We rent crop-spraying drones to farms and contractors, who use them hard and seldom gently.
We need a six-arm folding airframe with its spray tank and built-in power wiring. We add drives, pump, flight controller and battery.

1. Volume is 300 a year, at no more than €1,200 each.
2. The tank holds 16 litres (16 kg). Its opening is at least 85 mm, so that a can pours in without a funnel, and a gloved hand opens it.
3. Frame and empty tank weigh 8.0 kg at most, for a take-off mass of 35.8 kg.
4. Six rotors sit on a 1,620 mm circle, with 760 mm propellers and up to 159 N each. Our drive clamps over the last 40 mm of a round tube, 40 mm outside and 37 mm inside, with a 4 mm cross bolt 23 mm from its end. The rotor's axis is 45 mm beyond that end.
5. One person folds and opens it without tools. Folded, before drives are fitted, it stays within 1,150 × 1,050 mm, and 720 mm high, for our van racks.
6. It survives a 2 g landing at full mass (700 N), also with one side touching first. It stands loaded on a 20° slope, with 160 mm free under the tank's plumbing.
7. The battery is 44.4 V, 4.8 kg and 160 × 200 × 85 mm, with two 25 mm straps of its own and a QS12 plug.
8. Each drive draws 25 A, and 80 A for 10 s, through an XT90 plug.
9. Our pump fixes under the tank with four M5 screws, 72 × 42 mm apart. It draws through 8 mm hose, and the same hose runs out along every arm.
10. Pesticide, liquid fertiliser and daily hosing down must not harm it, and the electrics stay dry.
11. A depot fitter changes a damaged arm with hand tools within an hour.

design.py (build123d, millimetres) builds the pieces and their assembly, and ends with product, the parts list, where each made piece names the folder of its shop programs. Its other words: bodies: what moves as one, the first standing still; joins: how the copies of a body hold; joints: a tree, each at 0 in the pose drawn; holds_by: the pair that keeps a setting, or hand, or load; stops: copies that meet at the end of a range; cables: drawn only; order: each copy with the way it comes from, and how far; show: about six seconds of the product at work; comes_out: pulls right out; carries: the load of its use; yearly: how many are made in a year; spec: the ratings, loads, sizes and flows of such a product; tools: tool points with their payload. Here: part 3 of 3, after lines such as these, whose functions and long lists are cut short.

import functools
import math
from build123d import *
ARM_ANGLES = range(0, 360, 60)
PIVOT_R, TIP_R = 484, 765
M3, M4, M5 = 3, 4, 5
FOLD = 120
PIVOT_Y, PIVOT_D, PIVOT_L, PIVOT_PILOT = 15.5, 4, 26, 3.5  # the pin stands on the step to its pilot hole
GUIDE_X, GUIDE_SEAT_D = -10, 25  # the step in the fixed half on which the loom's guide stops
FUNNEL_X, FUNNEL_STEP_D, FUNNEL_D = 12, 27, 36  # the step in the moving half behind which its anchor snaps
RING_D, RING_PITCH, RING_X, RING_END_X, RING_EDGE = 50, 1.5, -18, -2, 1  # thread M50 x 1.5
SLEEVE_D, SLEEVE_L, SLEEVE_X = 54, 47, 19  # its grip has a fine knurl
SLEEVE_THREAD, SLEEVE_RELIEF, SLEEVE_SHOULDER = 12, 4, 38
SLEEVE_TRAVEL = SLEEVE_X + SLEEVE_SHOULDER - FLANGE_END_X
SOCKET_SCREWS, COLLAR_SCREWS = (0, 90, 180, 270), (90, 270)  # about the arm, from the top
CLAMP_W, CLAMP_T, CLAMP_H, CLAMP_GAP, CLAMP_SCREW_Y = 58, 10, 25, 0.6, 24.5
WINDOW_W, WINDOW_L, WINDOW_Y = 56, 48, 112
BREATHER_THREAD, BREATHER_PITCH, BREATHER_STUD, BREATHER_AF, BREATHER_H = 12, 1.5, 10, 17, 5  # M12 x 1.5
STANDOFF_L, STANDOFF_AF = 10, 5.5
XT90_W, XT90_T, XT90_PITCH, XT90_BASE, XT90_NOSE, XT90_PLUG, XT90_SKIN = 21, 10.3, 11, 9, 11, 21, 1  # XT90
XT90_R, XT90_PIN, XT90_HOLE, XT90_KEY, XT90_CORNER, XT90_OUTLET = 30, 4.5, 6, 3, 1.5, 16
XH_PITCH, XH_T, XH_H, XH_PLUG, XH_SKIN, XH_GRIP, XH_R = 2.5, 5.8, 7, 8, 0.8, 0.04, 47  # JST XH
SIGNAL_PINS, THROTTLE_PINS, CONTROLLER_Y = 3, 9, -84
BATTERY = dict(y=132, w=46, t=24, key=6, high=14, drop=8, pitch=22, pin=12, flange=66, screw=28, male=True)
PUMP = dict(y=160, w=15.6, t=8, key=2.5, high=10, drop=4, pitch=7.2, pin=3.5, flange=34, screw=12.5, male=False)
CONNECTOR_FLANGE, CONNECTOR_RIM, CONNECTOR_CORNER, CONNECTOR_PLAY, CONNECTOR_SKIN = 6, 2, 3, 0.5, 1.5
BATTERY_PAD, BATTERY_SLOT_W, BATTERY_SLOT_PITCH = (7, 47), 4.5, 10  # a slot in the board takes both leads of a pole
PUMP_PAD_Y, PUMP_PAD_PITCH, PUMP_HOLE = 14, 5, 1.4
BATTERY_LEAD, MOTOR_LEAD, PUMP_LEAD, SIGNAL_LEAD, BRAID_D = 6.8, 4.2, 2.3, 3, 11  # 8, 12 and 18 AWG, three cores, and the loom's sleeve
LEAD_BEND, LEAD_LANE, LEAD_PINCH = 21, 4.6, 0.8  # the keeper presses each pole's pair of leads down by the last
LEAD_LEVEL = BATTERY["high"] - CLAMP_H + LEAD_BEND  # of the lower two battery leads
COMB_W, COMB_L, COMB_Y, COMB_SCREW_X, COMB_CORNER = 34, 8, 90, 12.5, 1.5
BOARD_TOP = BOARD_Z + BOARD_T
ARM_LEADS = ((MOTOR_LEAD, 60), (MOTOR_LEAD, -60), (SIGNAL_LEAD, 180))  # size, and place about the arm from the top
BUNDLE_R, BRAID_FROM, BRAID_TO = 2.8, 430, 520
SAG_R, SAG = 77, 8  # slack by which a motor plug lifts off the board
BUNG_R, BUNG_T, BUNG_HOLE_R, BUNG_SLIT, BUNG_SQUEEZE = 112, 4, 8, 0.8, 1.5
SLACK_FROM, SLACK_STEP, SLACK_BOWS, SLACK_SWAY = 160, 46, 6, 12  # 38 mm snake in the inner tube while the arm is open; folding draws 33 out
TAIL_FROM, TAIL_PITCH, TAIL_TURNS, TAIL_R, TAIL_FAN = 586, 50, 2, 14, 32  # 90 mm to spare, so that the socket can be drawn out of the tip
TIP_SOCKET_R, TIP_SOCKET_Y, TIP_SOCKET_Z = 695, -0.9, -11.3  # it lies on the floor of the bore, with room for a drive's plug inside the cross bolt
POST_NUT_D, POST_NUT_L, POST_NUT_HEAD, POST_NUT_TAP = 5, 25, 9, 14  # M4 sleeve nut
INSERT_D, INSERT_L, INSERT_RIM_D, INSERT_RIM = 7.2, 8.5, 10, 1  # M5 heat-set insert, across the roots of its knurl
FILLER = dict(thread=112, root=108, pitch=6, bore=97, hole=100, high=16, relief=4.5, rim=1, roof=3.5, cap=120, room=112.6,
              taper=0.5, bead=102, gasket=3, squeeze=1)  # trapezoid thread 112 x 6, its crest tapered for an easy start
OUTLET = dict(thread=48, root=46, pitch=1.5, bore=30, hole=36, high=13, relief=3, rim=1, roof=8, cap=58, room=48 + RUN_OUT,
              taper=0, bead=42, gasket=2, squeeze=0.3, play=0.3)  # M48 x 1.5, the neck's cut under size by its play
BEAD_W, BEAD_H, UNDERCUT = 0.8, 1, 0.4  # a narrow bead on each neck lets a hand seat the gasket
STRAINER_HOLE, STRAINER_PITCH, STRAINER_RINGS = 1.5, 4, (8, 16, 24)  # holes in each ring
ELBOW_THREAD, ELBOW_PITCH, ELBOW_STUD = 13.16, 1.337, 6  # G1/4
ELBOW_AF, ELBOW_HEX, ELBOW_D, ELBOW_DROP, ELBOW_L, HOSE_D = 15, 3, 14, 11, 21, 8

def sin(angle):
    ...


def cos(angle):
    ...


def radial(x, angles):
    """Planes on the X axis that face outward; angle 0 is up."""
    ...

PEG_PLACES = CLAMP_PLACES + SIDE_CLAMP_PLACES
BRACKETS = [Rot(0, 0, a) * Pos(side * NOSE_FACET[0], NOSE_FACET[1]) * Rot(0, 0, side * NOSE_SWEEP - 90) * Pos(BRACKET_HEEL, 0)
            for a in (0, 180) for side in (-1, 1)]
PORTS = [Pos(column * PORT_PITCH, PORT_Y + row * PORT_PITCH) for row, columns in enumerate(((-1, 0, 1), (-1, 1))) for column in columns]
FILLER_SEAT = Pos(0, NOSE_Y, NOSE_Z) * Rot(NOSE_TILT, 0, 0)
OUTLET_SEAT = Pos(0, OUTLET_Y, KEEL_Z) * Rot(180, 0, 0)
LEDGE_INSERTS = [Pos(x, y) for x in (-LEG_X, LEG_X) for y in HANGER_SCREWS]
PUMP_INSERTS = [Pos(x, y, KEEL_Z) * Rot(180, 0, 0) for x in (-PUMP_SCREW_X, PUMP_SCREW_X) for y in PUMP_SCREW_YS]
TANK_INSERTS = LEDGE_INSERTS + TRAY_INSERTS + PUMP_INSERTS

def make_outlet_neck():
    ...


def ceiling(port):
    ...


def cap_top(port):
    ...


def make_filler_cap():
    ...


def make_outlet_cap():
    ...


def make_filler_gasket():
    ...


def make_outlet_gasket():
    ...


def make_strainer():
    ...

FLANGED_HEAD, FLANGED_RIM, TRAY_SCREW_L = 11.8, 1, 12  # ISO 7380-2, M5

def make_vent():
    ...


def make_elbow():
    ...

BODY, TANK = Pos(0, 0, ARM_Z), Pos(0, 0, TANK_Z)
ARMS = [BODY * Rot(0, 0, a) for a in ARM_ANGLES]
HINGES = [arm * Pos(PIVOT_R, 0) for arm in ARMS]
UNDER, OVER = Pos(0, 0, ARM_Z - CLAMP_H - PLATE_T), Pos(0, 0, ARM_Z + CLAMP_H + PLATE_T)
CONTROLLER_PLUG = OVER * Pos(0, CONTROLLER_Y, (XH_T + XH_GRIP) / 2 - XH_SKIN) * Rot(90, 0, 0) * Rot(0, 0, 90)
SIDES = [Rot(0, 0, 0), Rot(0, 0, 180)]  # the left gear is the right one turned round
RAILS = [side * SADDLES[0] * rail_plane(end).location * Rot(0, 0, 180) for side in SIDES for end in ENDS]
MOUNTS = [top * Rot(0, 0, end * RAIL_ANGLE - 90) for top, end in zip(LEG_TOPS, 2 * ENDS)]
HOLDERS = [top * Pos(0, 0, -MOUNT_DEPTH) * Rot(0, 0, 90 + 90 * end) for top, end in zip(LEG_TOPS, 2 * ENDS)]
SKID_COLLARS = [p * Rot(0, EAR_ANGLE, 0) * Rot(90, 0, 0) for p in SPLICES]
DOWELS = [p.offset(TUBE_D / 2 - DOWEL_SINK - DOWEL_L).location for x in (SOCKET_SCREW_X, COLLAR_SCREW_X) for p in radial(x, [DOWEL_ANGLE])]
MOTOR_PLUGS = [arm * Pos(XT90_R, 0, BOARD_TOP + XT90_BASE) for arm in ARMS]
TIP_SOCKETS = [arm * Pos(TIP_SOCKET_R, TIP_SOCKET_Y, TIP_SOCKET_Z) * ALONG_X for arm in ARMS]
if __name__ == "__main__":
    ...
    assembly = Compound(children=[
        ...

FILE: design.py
        TANK * FILLER_SEAT * Pos(0, 0, ceiling(FILLER) - FILLER["gasket"]) * make_filler_gasket(),  # Filler gasket-1
        TANK * FILLER_SEAT * make_filler_cap(),  # Filler cap-1
        TANK * FILLER_SEAT * Pos(0, 0, cap_top(FILLER)) * make_vent(),  # Vent-1
        TANK * OUTLET_SEAT * make_outlet_neck(),  # Outlet neck-1
        TANK * OUTLET_SEAT * Pos(0, 0, ceiling(OUTLET) - OUTLET["gasket"]) * make_outlet_gasket(),  # Outlet gasket-1
        TANK * OUTLET_SEAT * Pos(0, 0, ceiling(OUTLET)) * make_strainer(),  # Strainer-1
        TANK * OUTLET_SEAT * make_outlet_cap(),  # Outlet cap-1
        TANK * OUTLET_SEAT * Pos(0, 0, cap_top(OUTLET)) * make_elbow(),  # Elbow-1
    ])


# ---------------------------------------------------------------- the product

def spot(place, x=0, y=0, z=0):
    return [round(v, 3) for v in (place * Pos(x, y, z)).position]


def way(place, x=0, y=0, z=0):
    return [round(v, 6) for v in ((place * Pos(x, y, z)).position - place.position).normalized()]


def copies(name, numbers):
    """The names of the first so many copies, or of those with the given numbers."""
    return [f"{name}-{n}" for n in (range(1, numbers + 1) if isinstance(numbers, int) else numbers)]


def share(name, k, each):
    """The copies that belong to the k-th of several like units."""
    return copies(name, range(each * (k - 1) + 1, each * k + 1))


def put(names, start=None, travel=40):
    return {"put": names if isinstance(names, list) else [names], **({"from": start, "travel": travel} if start else {})}


def made(name, material, finish, **more):
    return {name: {"folder": name.lower().replace(" ", "_"), "material": material, "finish": finish, **more}}


def bought(name, what, finish, **more):
    return {name: {"bought": what, "finish": finish, **more}}


def screw(name, what, finish):
    """All are stainless, as spray liquids rust steel, and are set with threadlocker where they enter metal."""
    return bought(name, what, finish, material="stainless steel 304")


def thread(male, d, pitch, start, end):
    return {"male": male, "d": d, "pitch": pitch, "from": start, "to": end}


UP, DOWN = [0, 0, 1], [0, 0, -1]
ALU, SHEET, PROFILE = "aluminium 6061-T6", "aluminium 5052-H32", "aluminium 6063-T6"
BLACK, CARBON, BRIGHT, DARK = "#2b2b2d anodised aluminium", "#3a3a3c glossy plastic", "stainless steel", "blackened steel"
TANK_GREY, PLASTIC, RUBBER, FOAM, YELLOW = "#c4c4c4 plastic", "#262626 plastic", "#242424 rubber", "#2a2a2a foam", "#e8b818 plastic"
SIX = range(1, 7)
TUBES = ["Side tube-1", "Corner tube-1", "Corner tube-2", "Side tube-2", "Corner tube-3", "Corner tube-4"]
BUNG_NAMES = [name.replace("tube", "bung") for name in TUBES]
GROMMETS = [f"{name} grommet-{n}" for n in (1, 2) for name in ("Side", "Corner", "Mirrored")]
CAPS = [["Long cap-1"], share("Root cap", 1, 2), share("Root cap", 2, 2), ["Long cap-2"], share("Root cap", 3, 2), share("Root cap", 4, 2)]
INSERTS = copies("Tank insert", len(TANK_INSERTS))
LEGS = ["Long leg-1", "Short leg-1", "Long leg-2", "Short leg-2"]
SADDLE_NAMES = ["Side saddle-1", "Right saddle-1", "Left saddle-2", "Side saddle-2", "Right saddle-2", "Left saddle-1"]

PIECES = {
    **made("Canopy", "ASA", "#f5151a glossy plastic"),
    **made("Lower plate", ALU, BLACK), **made("Upper plate", ALU, BLACK),
    **{k: v for name in ("Root saddle", "Root cap", "Spacer post", "Fixed half", "Moving half", "Lock sleeve", "Stop collar", "Tube liner",
                         "Side saddle", "Left saddle", "Right saddle", "Leg mount", "Hanger holder", "Skid tube", "Splice", "Skid collar",
                         "Long leg", "Short leg", "Hanger", "Long saddle", "Long cap", "Root liner", "Strap")
       for k, v in made(name, ALU, BLACK).items()},
    **made("Canopy bracket", SHEET, BLACK), **made("Rail", PROFILE, BLACK),
    **made("Battery plate", SHEET, "aluminium"), **made("Mirrored grommet", "rubber EPDM", RUBBER),
    # Closed-cell foams: EVA under the battery, polyethylene in the filler cap
    **made("Battery pad", "foam", "#c4c4c4 foam"), **made("Filler gasket", "foam", FOAM),
    **made("Side bung", "rubber EPDM", RUBBER), **made("Corner bung", "rubber EPDM", RUBBER), **made("Loom anchor", "rubber EPDM", RUBBER),
    **made("Loom guide", "TPU", PLASTIC), **made("Lead comb", "PA12", PLASTIC), **made("Lead keeper", "PA12", PLASTIC),
    **made("Power board", "FR4", "black"),
    **made("Hose band", "TPU", PLASTIC), **made("Side grommet", "rubber EPDM", RUBBER), **made("Corner grommet", "rubber EPDM", RUBBER),
    **made("Tank", "HDPE", TANK_GREY), **made("Filler neck", "HDPE", TANK_GREY), **made("Outlet neck", "HDPE", TANK_GREY),
    **made("Filler cap", "PP", PLASTIC), **made("Outlet cap", "PP", "#6e6e6e plastic"),
    **made("Outlet gasket", "rubber FKM", RUBBER), **made("Strainer", "stainless steel 316", BRIGHT),
    **bought("Side tube", "carbon fibre tube 40 x 37, 410 long, drilled for a side arm", CARBON, material="carbon fibre", grams=115),
    **bought("Corner tube", "carbon fibre tube 40 x 37, 406 long, drilled for a corner arm", CARBON, material="carbon fibre", grams=114),
    **bought("Outer tube", "carbon fibre tube 40 x 37, 261 long, drilled", CARBON, material="carbon fibre", grams=74),
    **bought("Foam sleeve", "NBR foam tube 22 x 38, 240 long", FOAM, material="foam", grams=22),
    **bought("Rim seal", "self-adhesive closed-cell EPDM sponge angle 6.7 x 3.5, 1040 long", FOAM, material="foam", grams=5),
    **bought("Pivot pin", "ISO2338 4x26", BRIGHT), **bought("Dowel", "ISO2338 2x5", BRIGHT),
    **bought("Sleeve seal", "ORING 43x1.5", RUBBER, material="rubber NBR"),
    **screw("Plate screw", "ISO7380 M4x10", DARK), **screw("Post screw", "ISO7380 M4x10", DARK), **screw("Peg screw", "ISO7380 M4x10", DARK),
    **screw("Clamp screw", "ISO4762 M4x16", DARK), **screw("Lid screw", "ISO7380 M4x8", DARK),
    **screw("Deck screw", "ISO7380 M3x6", DARK), **screw("Canopy screw", "ISO7380 M3x6", DARK),

    **screw("Board screw", "ISO7380 M3x6", BRIGHT), **screw("Socket screw", "ISO7380 M3x8", BRIGHT), **screw("Collar screw", "ISO10642 M3x10", DARK),
    **screw("Strap screw", "ISO4762 M3x12", BRIGHT), **screw("Rail screw", "ISO7380 M4x30", BRIGHT), **screw("Leg bolt", "ISO7380 M4x10", DARK),
    **screw("Panel screw", "ISO7380 M3x8", DARK), **screw("Pinch screw", "ISO4762 M3x12", DARK), **screw("Holder screw", "ISO7380 M4x30", DARK),
    **screw("Hanger screw", "ISO7380 M4x25", DARK), **screw("Tank screw", "ISO4762 M5x10", DARK), **screw("Comb screw", "TAPPING 2.9x9.5", DARK),
    **bought("Tray screw", "flanged button head screw M5 x 12", BRIGHT, material="stainless steel 304", grams=3.2,
             threads=[thread(True, M5, 0.8, [0, 0, 0], [0, 0, -TRAY_SCREW_L])]),
    **bought("Leg nut", "sleeve nut M4, 5 x 25, with a low head", DARK, material="stainless steel 304", grams=3.4,
             threads=[thread(False, M4, 0.7, [0, 0, -POST_NUT_L], [0, 0, POST_NUT_TAP - POST_NUT_L])]),
    **bought("Standoff", "hexagon standoff M3 x 10, brass", "brass", material="brass C360", grams=1.6,
             threads=[thread(False, M3, 0.5, [0, 0, 0], [0, 0, STANDOFF_L])]),
    **bought("Tank insert", "heat-set insert M5 x 9.5 with head, knurled", "brass", material="brass C360", grams=2.5,
             threads=[thread(False, M5, 0.8, [0, 0, INSERT_RIM], [0, 0, -INSERT_L])]),
    **bought("Tray spacer", "spacer 5.5 x 12 x 3", "aluminium", material=ALU, grams=0.7),
    **bought("Friction washer", "self-adhesive polyurethane washer 4 x 9 x 1, 90 Shore A", RUBBER, material="rubber", grams=0.1),
    **bought("Vent", "push-in breather valve for a 6 mm hole", RUBBER, material="rubber EPDM", grams=1),
    **bought("Arm tie", "hook-and-loop cinch strap 20 x 500, with an eye", PLASTIC, material="PA6", grams=6),
    **bought("Port grommet", "membrane grommet M16, IP67, for leads of 2 to 9 mm", RUBBER, material="rubber EPDM", grams=1.1),
    **bought("Breather", "screw-in membrane vent M12 x 1.5, IP67, with a captive O-ring", PLASTIC, material="PA6", grams=2,
             threads=[thread(True, BREATHER_THREAD, BREATHER_PITCH, [0, 0, 0], [0, 0, -BREATHER_STUD])]),
    **bought("Breather nut", "polyamide lock nut M12 x 1.5", PLASTIC, material="PA6", grams=0.8,
             threads=[thread(False, BREATHER_THREAD, BREATHER_PITCH, [0, 0, 0], [0, 0, BREATHER_H])]),
    **bought("Elbow", "push-in elbow G1/4 for 8 mm hose, with a captive O-ring", PLASTIC, material="acetal (POM)", grams=8,
             threads=[thread(True, ELBOW_THREAD, ELBOW_PITCH, [0, 0, 0], [0, 0, -ELBOW_STUD])]),
    **bought("Motor socket", "XT90 socket for boards, 500 V, 90 A", YELLOW, material="PA6", grams=7),
    **bought("Motor plug", "XT90 plug, leads to the side, 500 V, 90 A", YELLOW, material="PA6", grams=7),
    **bought("Tip socket", "XT90I socket for leads, with signal pins and a potted back, 500 V, 90 A", PLASTIC, material="PA6", grams=8),
    **bought("Signal socket", "JST XH header, 3 pins", "white plastic", material="PA6", grams=0.4),
    **bought("Signal plug", "JST XH plug, 3 pins", "white plastic", material="PA6", grams=0.3),
    **bought("Throttle socket", "JST XH header, 9 pins", "white plastic", material="PA6", grams=0.9),
    **bought("Throttle plug", "JST XH plug, 9 pins", "white plastic", material="PA6", grams=0.7),
    **bought("Battery plug", "QS12 anti-spark panel plug, potted, with flange seal, 500 V, 250 A, 500 A for 10 s", PLASTIC, material="PA6", grams=60),
    **bought("Pump socket", "XT60I panel socket with a signal pin, potted, with flange seal, 500 V, 60 A", PLASTIC, material="PA6", grams=8),
}
for title, size in (("Battery plug", BATTERY), ("Pump socket", PUMP)):
    PIECES[title]["threads"] = [thread(False, M3, 0.5, [x, 0, 0], [x, 0, CONNECTOR_FLANGE]) for x in (-size["screw"], size["screw"])]
PIECES["Fixed half"]["threads"] = [thread(True, RING_D, RING_PITCH, [RING_X, 0, 0], [RING_END_X, 0, 0])]
PIECES["Lock sleeve"]["threads"] = [thread(False, RING_D, RING_PITCH, [0, 0, 0], [SLEEVE_THREAD, 0, 0])]
PIECES["Outlet neck"]["threads"] = [thread(True, OUTLET["thread"], OUTLET["pitch"], [0, 0, OUTLET["relief"]], [0, 0, OUTLET["high"] - BEAD_H])]
PIECES["Outlet cap"]["threads"] = [thread(False, OUTLET["thread"], OUTLET["pitch"], [0, 0, OUTLET["rim"]], [0, 0, ceiling(OUTLET) - OUTLET["relief"]])]


def arm_steps(k):
    """The loom comes ready-made. Its tip socket is drawn on a cord from the root through both half arms, and guide and anchor go over the braid by their slits.
    The bung goes in last, with the arm folded, so that opening it pushes the fold's slack back into the inner tube.
    No glue holds the loom: it is changed with the arm folded, by prising out those three."""
    hinge, tube = HINGES[k - 1], TUBES[k - 1]
    out, back, across = way(hinge, 1), way(hinge, -1), way(hinge * DOWELS[0], z=1)
    dowels, washers = share("Dowel", k, len(DOWELS)), share("Friction washer", k, 2)
    threaded = [spot(Rot(0, 0, ARM_ANGLES[k - 1]), *move) for move in ((0, -TIP_SOCKET_Y, -TIP_SOCKET_Z), (BRAID_FROM - TIP_SOCKET_R, 0, 0))]
    return {"group": f"arm {k}", "steps": [
        {"group": f"sleeve {k}", "steps": [put(f"Lock sleeve-{k}"), put(f"Sleeve seal-{k}", back, 50)]},
        {"group": f"outer tube {k}", "steps": [put(f"Outer tube-{k}"), put(f"Tube liner-{2 * k}", back, 60), put(dowels[1], across, 10)]},
        {"group": f"outer half {k}", "steps": [
            put(f"Moving half-{k}"), put(washers[0], UP), put(washers[1], DOWN), put(f"@sleeve {k}", out, 70), put(f"Stop collar-{k}", out),
            put(f"@outer tube {k}", out, 60),
            *(put(name, way(hinge, *p.z_dir)) for name, p in zip(share("Collar screw", k, 2), radial(0, COLLAR_SCREWS))),
            {"put": [f"Tip socket-{k}"], "path": threaded}, put(f"Loom anchor-{k}", back)]},
        {"group": f"inner tube {k}", "steps": [put(tube), put(f"Tube liner-{2 * k - 1}", out), put(dowels[0], across, 10),
                                               *[put(f"Root liner-{k // 3 + 1}", back, 70)] * (k % 3 == 1)]},
        put(f"Fixed half-{k}"), put(f"@inner tube {k}", back, 50),
        *(put(name, way(hinge, *p.z_dir)) for name, p in zip(share("Socket screw", k, 4), radial(0, SOCKET_SCREWS))),
        put(f"Loom guide-{k}", out), put(f"@outer half {k}", out), put(f"Pivot pin-{k}", UP), put(BUNG_NAMES[k - 1], back, 70),
        put(f"Hose band-{2 * k}", out, 60), put(f"Arm tie-{k}", back, 380), put(f"Hose band-{2 * k - 1}", back, 300), put(GROMMETS[k - 1], back, 130)]}


def gear_steps(k):
    """One side of the landing gear."""
    side, pair = SIDES[k - 1], (2 * k - 1, 2 * k)
    ahead, behind = way(side, 0, -1), way(side, 0, 1)
    arms = [(3 * k - 3 + step) % 6 + 1 for step in (-1, 0, 1)]
    return [
        *({"group": f"leg {n}", "steps": [put(LEGS[n - 1]), {"put": [f"Foam sleeve-{n}"], "along": LEGS[n - 1]}]} for n in pair),
        {"group": f"hanger {k}", "steps": [put(f"Hanger-{k}"), put(copies("Hanger holder", pair), UP),
                                           *(put(f"Hanger screw-{n}", way(HOLDERS[n - 1], 0, 1)) for n in pair)]},
        {"group": f"gear {k}", "steps": [
            put(f"Skid tube-{k}"),
            *(step for n, start in zip(pair, (ahead, behind)) for step in (
                put(f"Splice-{n}", start), put(f"Skid collar-{n}", start, 50), put(f"@leg {n}", start, 50),
                put(f"Pinch screw-{n}", way(SKID_COLLARS[n - 1], 0, 1)))),
            put(f"@hanger {k}", UP, 150),
            *(step for n in pair for step in (
                put(f"Holder screw-{n}", way(HOLDERS[n - 1], 0, -1)), put(f"Leg mount-{n}", UP, 50),
                put(f"Leg bolt-{n}", way(MOUNTS[n - 1], 0, 1)), put(f"Leg nut-{n}", way(MOUNTS[n - 1], 0, -1), 10), put(f"Rail-{n}", UP))),
            put([SADDLE_NAMES[n - 1] for n in arms], UP),
            *(put(share("Rail screw", n, 4), way(RAILS[n - 1], z=1)) for n in pair)]}]


FILLER_UP = way(FILLER_SEAT, z=1)
PEGS = len(PEG_PLACES)  # in each plate
ORDER = [
    {"group": "board", "steps": [put("Power board-1"), put([*copies("Motor socket", 6), *copies("Signal socket", 6), "Throttle socket-1"], UP)]},
    *(arm_steps(k) for k in SIX), *gear_steps(1), *gear_steps(2),
    {"group": "canopy", "steps": [put("Canopy-1"), *(put(f"Canopy bracket-{k}", way(p, -1), 20) for k, p in enumerate(BRACKETS, 1))]},
    {"group": "filler cap", "steps": [put("Filler cap-1"), put("Vent-1", FILLER_UP), put("Filler gasket-1", way(FILLER_SEAT, z=-1))]},
    {"group": "outlet", "steps": [put("Outlet cap-1"), put("Elbow-1", DOWN), put("Strainer-1", UP), put("Outlet gasket-1", UP)]},
    {"group": "tank", "steps": [
        put("Tank-1"), put(INSERTS[:-len(PUMP_INSERTS)], UP), put(INSERTS[-len(PUMP_INSERTS):], DOWN),
        put("Filler neck-1", FILLER_UP), put("Outlet neck-1", DOWN), put(copies("Tray spacer", 4), UP),
        put("Battery plate-1", UP, 50), put(copies("Tray screw", 4), UP), put("Battery pad-1", UP, 50), put("@outlet", DOWN),
        {**put("@filler cap", FILLER_UP), "lead": FILLER["pitch"], "at": spot(TANK * FILLER_SEAT)}]},
    put("Lower plate-1"), put(["Rim seal-1", "Breather-1", *copies("Port grommet", len(PORTS))], DOWN), put("Breather nut-1", UP),
    put(copies("Root saddle", 8) + copies("Long saddle", 2) + copies("Spacer post", 4), UP), put(copies("Plate screw", 28) + share("Peg screw", 1, PEGS), DOWN),
    put(copies("Standoff", 4), UP), put(copies("Deck screw", 4), DOWN),
    # The board and both panel connectors are soldered to their leads on the bench, and go in as one harness while the body is open.
    # The comb goes over the pump's leads, and the battery's are laid in it as their plug is seated.
    put("@board", UP, 60), put(copies("Board screw", 4), UP), put("Pump socket-1", UP), put("Lead comb-1", UP, 60), put("Battery plug-1", UP),
    put(copies("Panel screw", 4) + share("Comb screw", 1, 2), DOWN), put("Lead keeper-1", UP), put(share("Comb screw", 2, 2), UP),
    # Each arm is laid on its pegs, and is clamped before it is let go.
    *(step for k in SIX for step in (put(f"@arm {k}", UP, 80), put(CAPS[k - 1], UP), put(share("Clamp screw", k, 4), UP))),
    put("Upper plate-1", UP), put(share("Peg screw", 2, PEGS) + copies("Lid screw", 24) + copies("Post screw", 4), UP),
    put(copies("Motor plug", 6) + copies("Signal plug", 6) + copies("Throttle plug", 2), UP),
    put("@canopy", UP, 120), put(copies("Canopy screw", 4), DOWN),
    put("@gear 1", DOWN, 60), put("@gear 2", DOWN, 60), put(copies("Strap", 12), UP), put(copies("Strap screw", 24), UP),
    {"put": ["@tank"], "path": [[0, 0, -100], [0, -600, 0]]}, put(copies("Tank screw", len(LEDGE_INSERTS)), UP),
]


def arm_lead(k, size, finish, start, pole):
    """From its plug on the board through the bung, snaking along the inner tube, through the knuckle, and curled in the outer tube to its pin of the socket."""
    (d, phase), arm, out = size, ARMS[k - 1], way(ARMS[k - 1], 1)
    bung, (y, z) = ((r * sin(phase), r * cos(phase)) for r in (BUNG_HOLE_R, BUNDLE_R))
    sag = [(SAG_R, bung[0], bung[1] - SAG)] * abs(pole)
    bows = [(SLACK_FROM + n * SLACK_STEP, y, z + (-1) ** n * SLACK_SWAY) for n in range(SLACK_BOWS)]
    curl = [(TAIL_FROM + n * TAIL_PITCH / 4, 270 + 90 * n - pole * TAIL_FAN) for n in range(4 * TAIL_TURNS - 1)]
    sweep = 2 * math.pi * TAIL_R
    return {"d": d, "finish": finish, "through": [
        *(["frame", at, heading] for at, heading in start),
        *(["frame", spot(arm, *at), out] for at in (*sag, (BUNG_R - BUNG_T, *bung), (BUNG_R + 2 * BUNG_T, *bung), *bows)),
        *([body, spot(arm, r, y, z), out] for body, r in knuckle_way(k)),
        *([f"arm {k}", spot(arm, r, TAIL_R * sin(a), TAIL_R * cos(a)), way(arm, TAIL_PITCH, sweep * cos(a), -sweep * sin(a))] for r, a in curl),
        [f"arm {k}", spot(TIP_SOCKETS[k - 1], 0, pole * XT90_PITCH / 2), out]]}


def knuckle_way(k):
    return [("frame", BRAID_FROM), ("frame", PIVOT_R + GUIDE_X), (f"arm {k}", PIVOT_R + FUNNEL_X), (f"arm {k}", BRAID_TO)]


def arm_loom(k):
    """At both connectors red is on the square end and black on the keyed one. In the knuckle the leads run in a braid, bound at its ends.
    That is fast in the anchor and slides in the guide, 22 mm away: too short a span to bow into the notch as the arm opens."""
    arm, out, rise = ARMS[k - 1], way(ARMS[k - 1], 1), 3 * SIGNAL_LEAD
    plus, minus = ([(spot(MOTOR_PLUGS[k - 1], XT90_T / 2, pole * XT90_PITCH / 2, XT90_OUTLET), out)] for pole in (1, -1))
    signal = [(spot(arm, XH_R, 0, SIGNAL_TOP), UP), (spot(arm, XH_R + rise, 0, SIGNAL_TOP + rise), out)]
    return [*(arm_lead(k, *lead) for lead in zip(ARM_LEADS, ("red silicone", "black silicone", "black rubber"), (plus, minus, signal), (1, -1, 0))),
            {"d": BRAID_D, "finish": "black plastic", "through": [[body, spot(arm, r), out] for body, r in knuckle_way(k)]}]


def battery_lead(pole, tier, finish):
    """From the battery plug, through the comb between two root clamps, to its slot in the board. The two leads of a pole run one above the other."""
    x, y, top = pole * BATTERY["pitch"] / 2, BATTERY["y"] + (tier - 0.5) * BATTERY_LEAD, BATTERY["high"] - CLAMP_H
    pad_y, level = BATTERY_PAD[1] + (0.5 - tier) * BATTERY_SLOT_PITCH, LEAD_LEVEL + tier * (BATTERY_LEAD - LEAD_PINCH)
    return {"d": BATTERY_LEAD, "finish": finish, "through": [
        ["frame", spot(BODY, x, y, top), UP],
        *(["frame", spot(BODY, pole * LEAD_LANE, along, level), [0, -1, 0]] for along in (y + top - level, COMB_Y, pad_y + level - BOARD_TOP)),
        ["frame", spot(BODY, pole * BATTERY_PAD[0], pad_y, BOARD_TOP), DOWN]]}


def pump_lead(pin, finish):
    """From the pump's socket, under the battery's leads, to its pad on the board."""
    top, level = PUMP["high"] - CLAMP_H, (pin - 1) * PUMP_LEAD
    return {"d": PUMP_LEAD, "finish": finish, "through": [
        ["frame", spot(BODY, pin * PUMP["pitch"] / 2, PUMP["y"], top), UP], ["frame", spot(BODY, 0, PUMP["y"] + top - level, level), [0, -1, 0]],
        ["frame", spot(BODY, 0, PUMP_PAD_Y + level - BOARD_TOP, level), [0, -1, 0]], ["frame", spot(BODY, pin * PUMP_PAD_PITCH, PUMP_PAD_Y, BOARD_TOP), DOWN]]}


SIGNAL_TOP = BOARD_TOP + 2 * XH_SKIN + XH_PLUG
SLEEVE_FREE = SLEEVE_X - RING_END_X
SLEEVE_TURN = 360 * (SLEEVE_TRAVEL - SLEEVE_FREE) / RING_PITCH
ROTOR_R, THRUST, LANDING = 810, 159, 700  # N: one rotor at full power, and 35.8 kg at 2 g
CAP_TURN = 360 * (FILLER["high"] - FILLER["rim"]) / FILLER["pitch"]

product = {
    "name": "Six-arm folding spray drone frame, 16 L",
    "yearly": 300,
    "pieces": PIECES,
    "bodies": {
        "frame": ["Lower plate-1"],
        **{f"arm {k}": [f"Moving half-{k}", f"Outer tube-{k}", f"Stop collar-{k}", *share("Collar screw", k, 2), f"Tube liner-{2 * k}",
                        *share("Friction washer", k, 2), f"Dowel-{2 * k}", f"Hose band-{2 * k}", f"Loom anchor-{k}", f"Tip socket-{k}"]
           for k in SIX},
        **{f"sleeve {k}": [f"Lock sleeve-{k}", f"Sleeve seal-{k}"] for k in SIX},
        "cap": ["Filler cap-1", "Vent-1", "Filler gasket-1"]},
    "joins": [
        *(join for k in SIX for join in (
            [TUBES[k - 1], f"Fixed half-{k}", "glue"], [f"Outer tube-{k}", f"Moving half-{k}", "glue"], [f"Pivot pin-{k}", f"Fixed half-{k}", "press"],
            [f"Arm tie-{k}", TUBES[k - 1], "press"],
            [f"Hose band-{2 * k - 1}", TUBES[k - 1], "press"], [f"Hose band-{2 * k}", f"Outer tube-{k}", "press"], [GROMMETS[k - 1], TUBES[k - 1], "press"],
            [f"Tube liner-{2 * k - 1}", TUBES[k - 1], "glue"], [f"Tube liner-{2 * k}", f"Outer tube-{k}", "glue"],
            *([f"Dowel-{n}", f"Tube liner-{n}", "press"] for n in (2 * k - 1, 2 * k)),
            [BUNG_NAMES[k - 1], f"Root liner-{k // 3 + 1}" if k % 3 == 1 else TUBES[k - 1], "press"],
            [f"Loom guide-{k}", f"Fixed half-{k}", "snap"], [f"Loom anchor-{k}", f"Moving half-{k}", "snap"],
            *([name, f"Moving half-{k}", "glue"] for name in share("Friction washer", k, 2)),
            *([name, TUBES[k - 1], "clamp"] for name in share("Strap", k, 2)),
            [f"Motor socket-{k}", "Power board-1", "solder"], [f"Signal socket-{k}", "Power board-1", "solder"],
            [f"Motor plug-{k}", f"Motor socket-{k}", "press"], [f"Signal plug-{k}", f"Signal socket-{k}", "press"],
            [f"Tip socket-{k}", f"Outer tube-{k}", "rests"])),
        *(join for n, name in enumerate(LEGS, 1) for join in (
            [f"Foam sleeve-{n}", name, "press"], [f"Splice-{n}", f"Skid tube-{(n + 1) // 2}", "glue"],
            [f"Skid collar-{n}", name, "clamp"], [f"Skid collar-{n}", f"Skid tube-{(n + 1) // 2}", "clamp"])),
        ["Throttle socket-1", "Power board-1", "solder"], ["Throttle plug-1", "Throttle socket-1", "press"], ["Throttle plug-2", "Upper plate-1", "rests"],
        *([f"Root liner-{n}", f"Side tube-{n}", "glue"] for n in (1, 2)), ["Rim seal-1", "Lower plate-1", "glue"], ["Battery pad-1", "Battery plate-1", "glue"],
        *([name, "Canopy-1", "glue"] for name in copies("Canopy bracket", 4)), *([name, "Tank-1", "press"] for name in INSERTS),
        *([name, "Lower plate-1", "snap"] for name in copies("Port grommet", len(PORTS))),
        ["Filler neck-1", "Tank-1", "weld"], ["Outlet neck-1", "Tank-1", "weld"], ["Vent-1", "Filler cap-1", "snap"],
        ["Filler gasket-1", "Filler cap-1", "press"], ["Outlet gasket-1", "Outlet cap-1", "press"]],
    "joints": [
        *({"name": f"fold {k}", "type": "hinge", "on": "frame", "moves": f"arm {k}", "at": spot(HINGES[k - 1], 0, PIVOT_Y), "axis": UP,
           "range": [0, FOLD], "holds_by": [f"Friction washer-{2 * k - 1}", f"Fixed half-{k}"]} for k in SIX),
        *({"name": f"lock {k}", "type": "turn-slide", "on": f"arm {k}", "moves": f"sleeve {k}", "at": spot(HINGES[k - 1], SLEEVE_X),
           "axis": way(HINGES[k - 1], -1), "range": [0, SLEEVE_TRAVEL], "holds_by": [f"Sleeve seal-{k}", f"Moving half-{k}"]} for k in SIX),
        {"name": "filler", "type": "screw", "on": "frame", "moves": "cap", "at": spot(TANK * FILLER_SEAT), "axis": FILLER_UP, "pitch": FILLER["pitch"],
         "range": [0, CAP_TURN], "comes_out": True}],
    "stops": [stop for k in SIX for stop in (
        {"joint": f"fold {k}", "at": 0, "between": [f"Moving half-{k}", f"Fixed half-{k}"]},
        {"joint": f"fold {k}", "at": FOLD, "between": [f"Moving half-{k}", f"Fixed half-{k}"]},
        {"joint": f"lock {k}.slide", "at": 0, "between": [f"Lock sleeve-{k}", f"Stop collar-{k}"]},
        {"joint": f"lock {k}.slide", "at": SLEEVE_TRAVEL, "between": [f"Lock sleeve-{k}", f"Moving half-{k}"]})],
    # Flight rail: 12 cells, 44.4 V (50.4 V full), 105 A in hover, 150 A for minutes and 480 A for 10 s, through the QS12 plug and two 8 AWG leads a pole.
    # It has no fuse, as one that blew would drop the aircraft; each drive limits its own current, and pulling the battery plug cuts everything.
    # Each drive: 25 A (80 A for 10 s) through two XT90 pairs and two 12 AWG leads, and its throttle through a three-core lead.
    # Controller rail: 44.4 V, 0.5 A, through its own 3 A fuse to its XT30 on the board. Nothing else hangs on it.
    # Pump rail: 44.4 V, 2 A, through its own 5 A fuse and two 18 AWG leads to the socket in the tail; a third lead commands the driver in the pump.
    # Six throttles and the pump's command come from the controller's plug through a nine-core lead. Drives, controller, pump and battery are the buyer's.
    # So are satellite receiver and compass, two aerials, height radar and flow meter, whose leads come in by the five port grommets.
    "cables": [
        *(battery_lead(pole, tier, finish) for pole, finish in ((1, "red silicone"), (-1, "black silicone")) for tier in (0, 1)),
        *(pump_lead(pin, finish) for pin, finish in ((1, "red silicone"), (0, "white silicone"), (-1, "black silicone"))),
        {"d": 4, "finish": "black rubber", "through": [
            ["frame", spot(BODY, z=SIGNAL_TOP), UP], ["frame", spot(CONTROLLER_PLUG, z=CONTROLLER_Y / 2), [0, -1, 0]],
            ["frame", spot(CONTROLLER_PLUG), [0, -1, 0]]]},
        *(lead for k in SIX for lead in arm_loom(k))],
    "order": ORDER,
    "show": [
        {"move": {f"fold {k}": FOLD for k in SIX}, "seconds": 1.6},
        {"move": {f"fold {k}": 0 for k in SIX}, "seconds": 1.6},
        {"move": {f"lock {k}.slide": SLEEVE_FREE for k in SIX}, "seconds": 0.5},
        {"move": {f"lock {k}.{part}": to for k in SIX for part, to in (("slide", SLEEVE_TRAVEL), ("turn", SLEEVE_TURN))}, "seconds": 1},
        {"move": {"filler": CAP_TURN}, "seconds": 0.9},
        {"move": {"filler": 0}, "seconds": 0.9}],
    "tools": [{"on": "Tank-1", "at": spot(TANK, z=-70), "payload_kg": 16}],
    "carries": [{"on": ["Tank-1"], "newtons": 157}, {"on": ["Battery plate-1"], "newtons": 47}],
    "spec": {
        "grams": 8000, "volts": 44.4,
        # The thrust acts at a side arm's rotor, as its root is the shorter, and the landing's load all on the upper plate
        "loads": [{"on": "Outer tube-1", "newtons": THRUST, "way": UP, "at": spot(ARMS[0], ROTOR_R)},
                  {"on": "Upper plate-1", "newtons": LANDING, "way": DOWN, "at": spot(OVER, 0, WINDOW_Y - WINDOW_L)}],
        # The pump needs the elbow's 7 mm bore; the strainer has twice that area, in holes of the size given here
        "flows": [{"of": "water", "bar": 0.03, "in": spot(TANK * FILLER_SEAT, z=FILLER["relief"]),
                   "out": spot(TANK * OUTLET_SEAT, 2 - ELBOW_L, 0, cap_top(OUTLET) + ELBOW_DROP), "bore": STRAINER_HOLE}]},
}
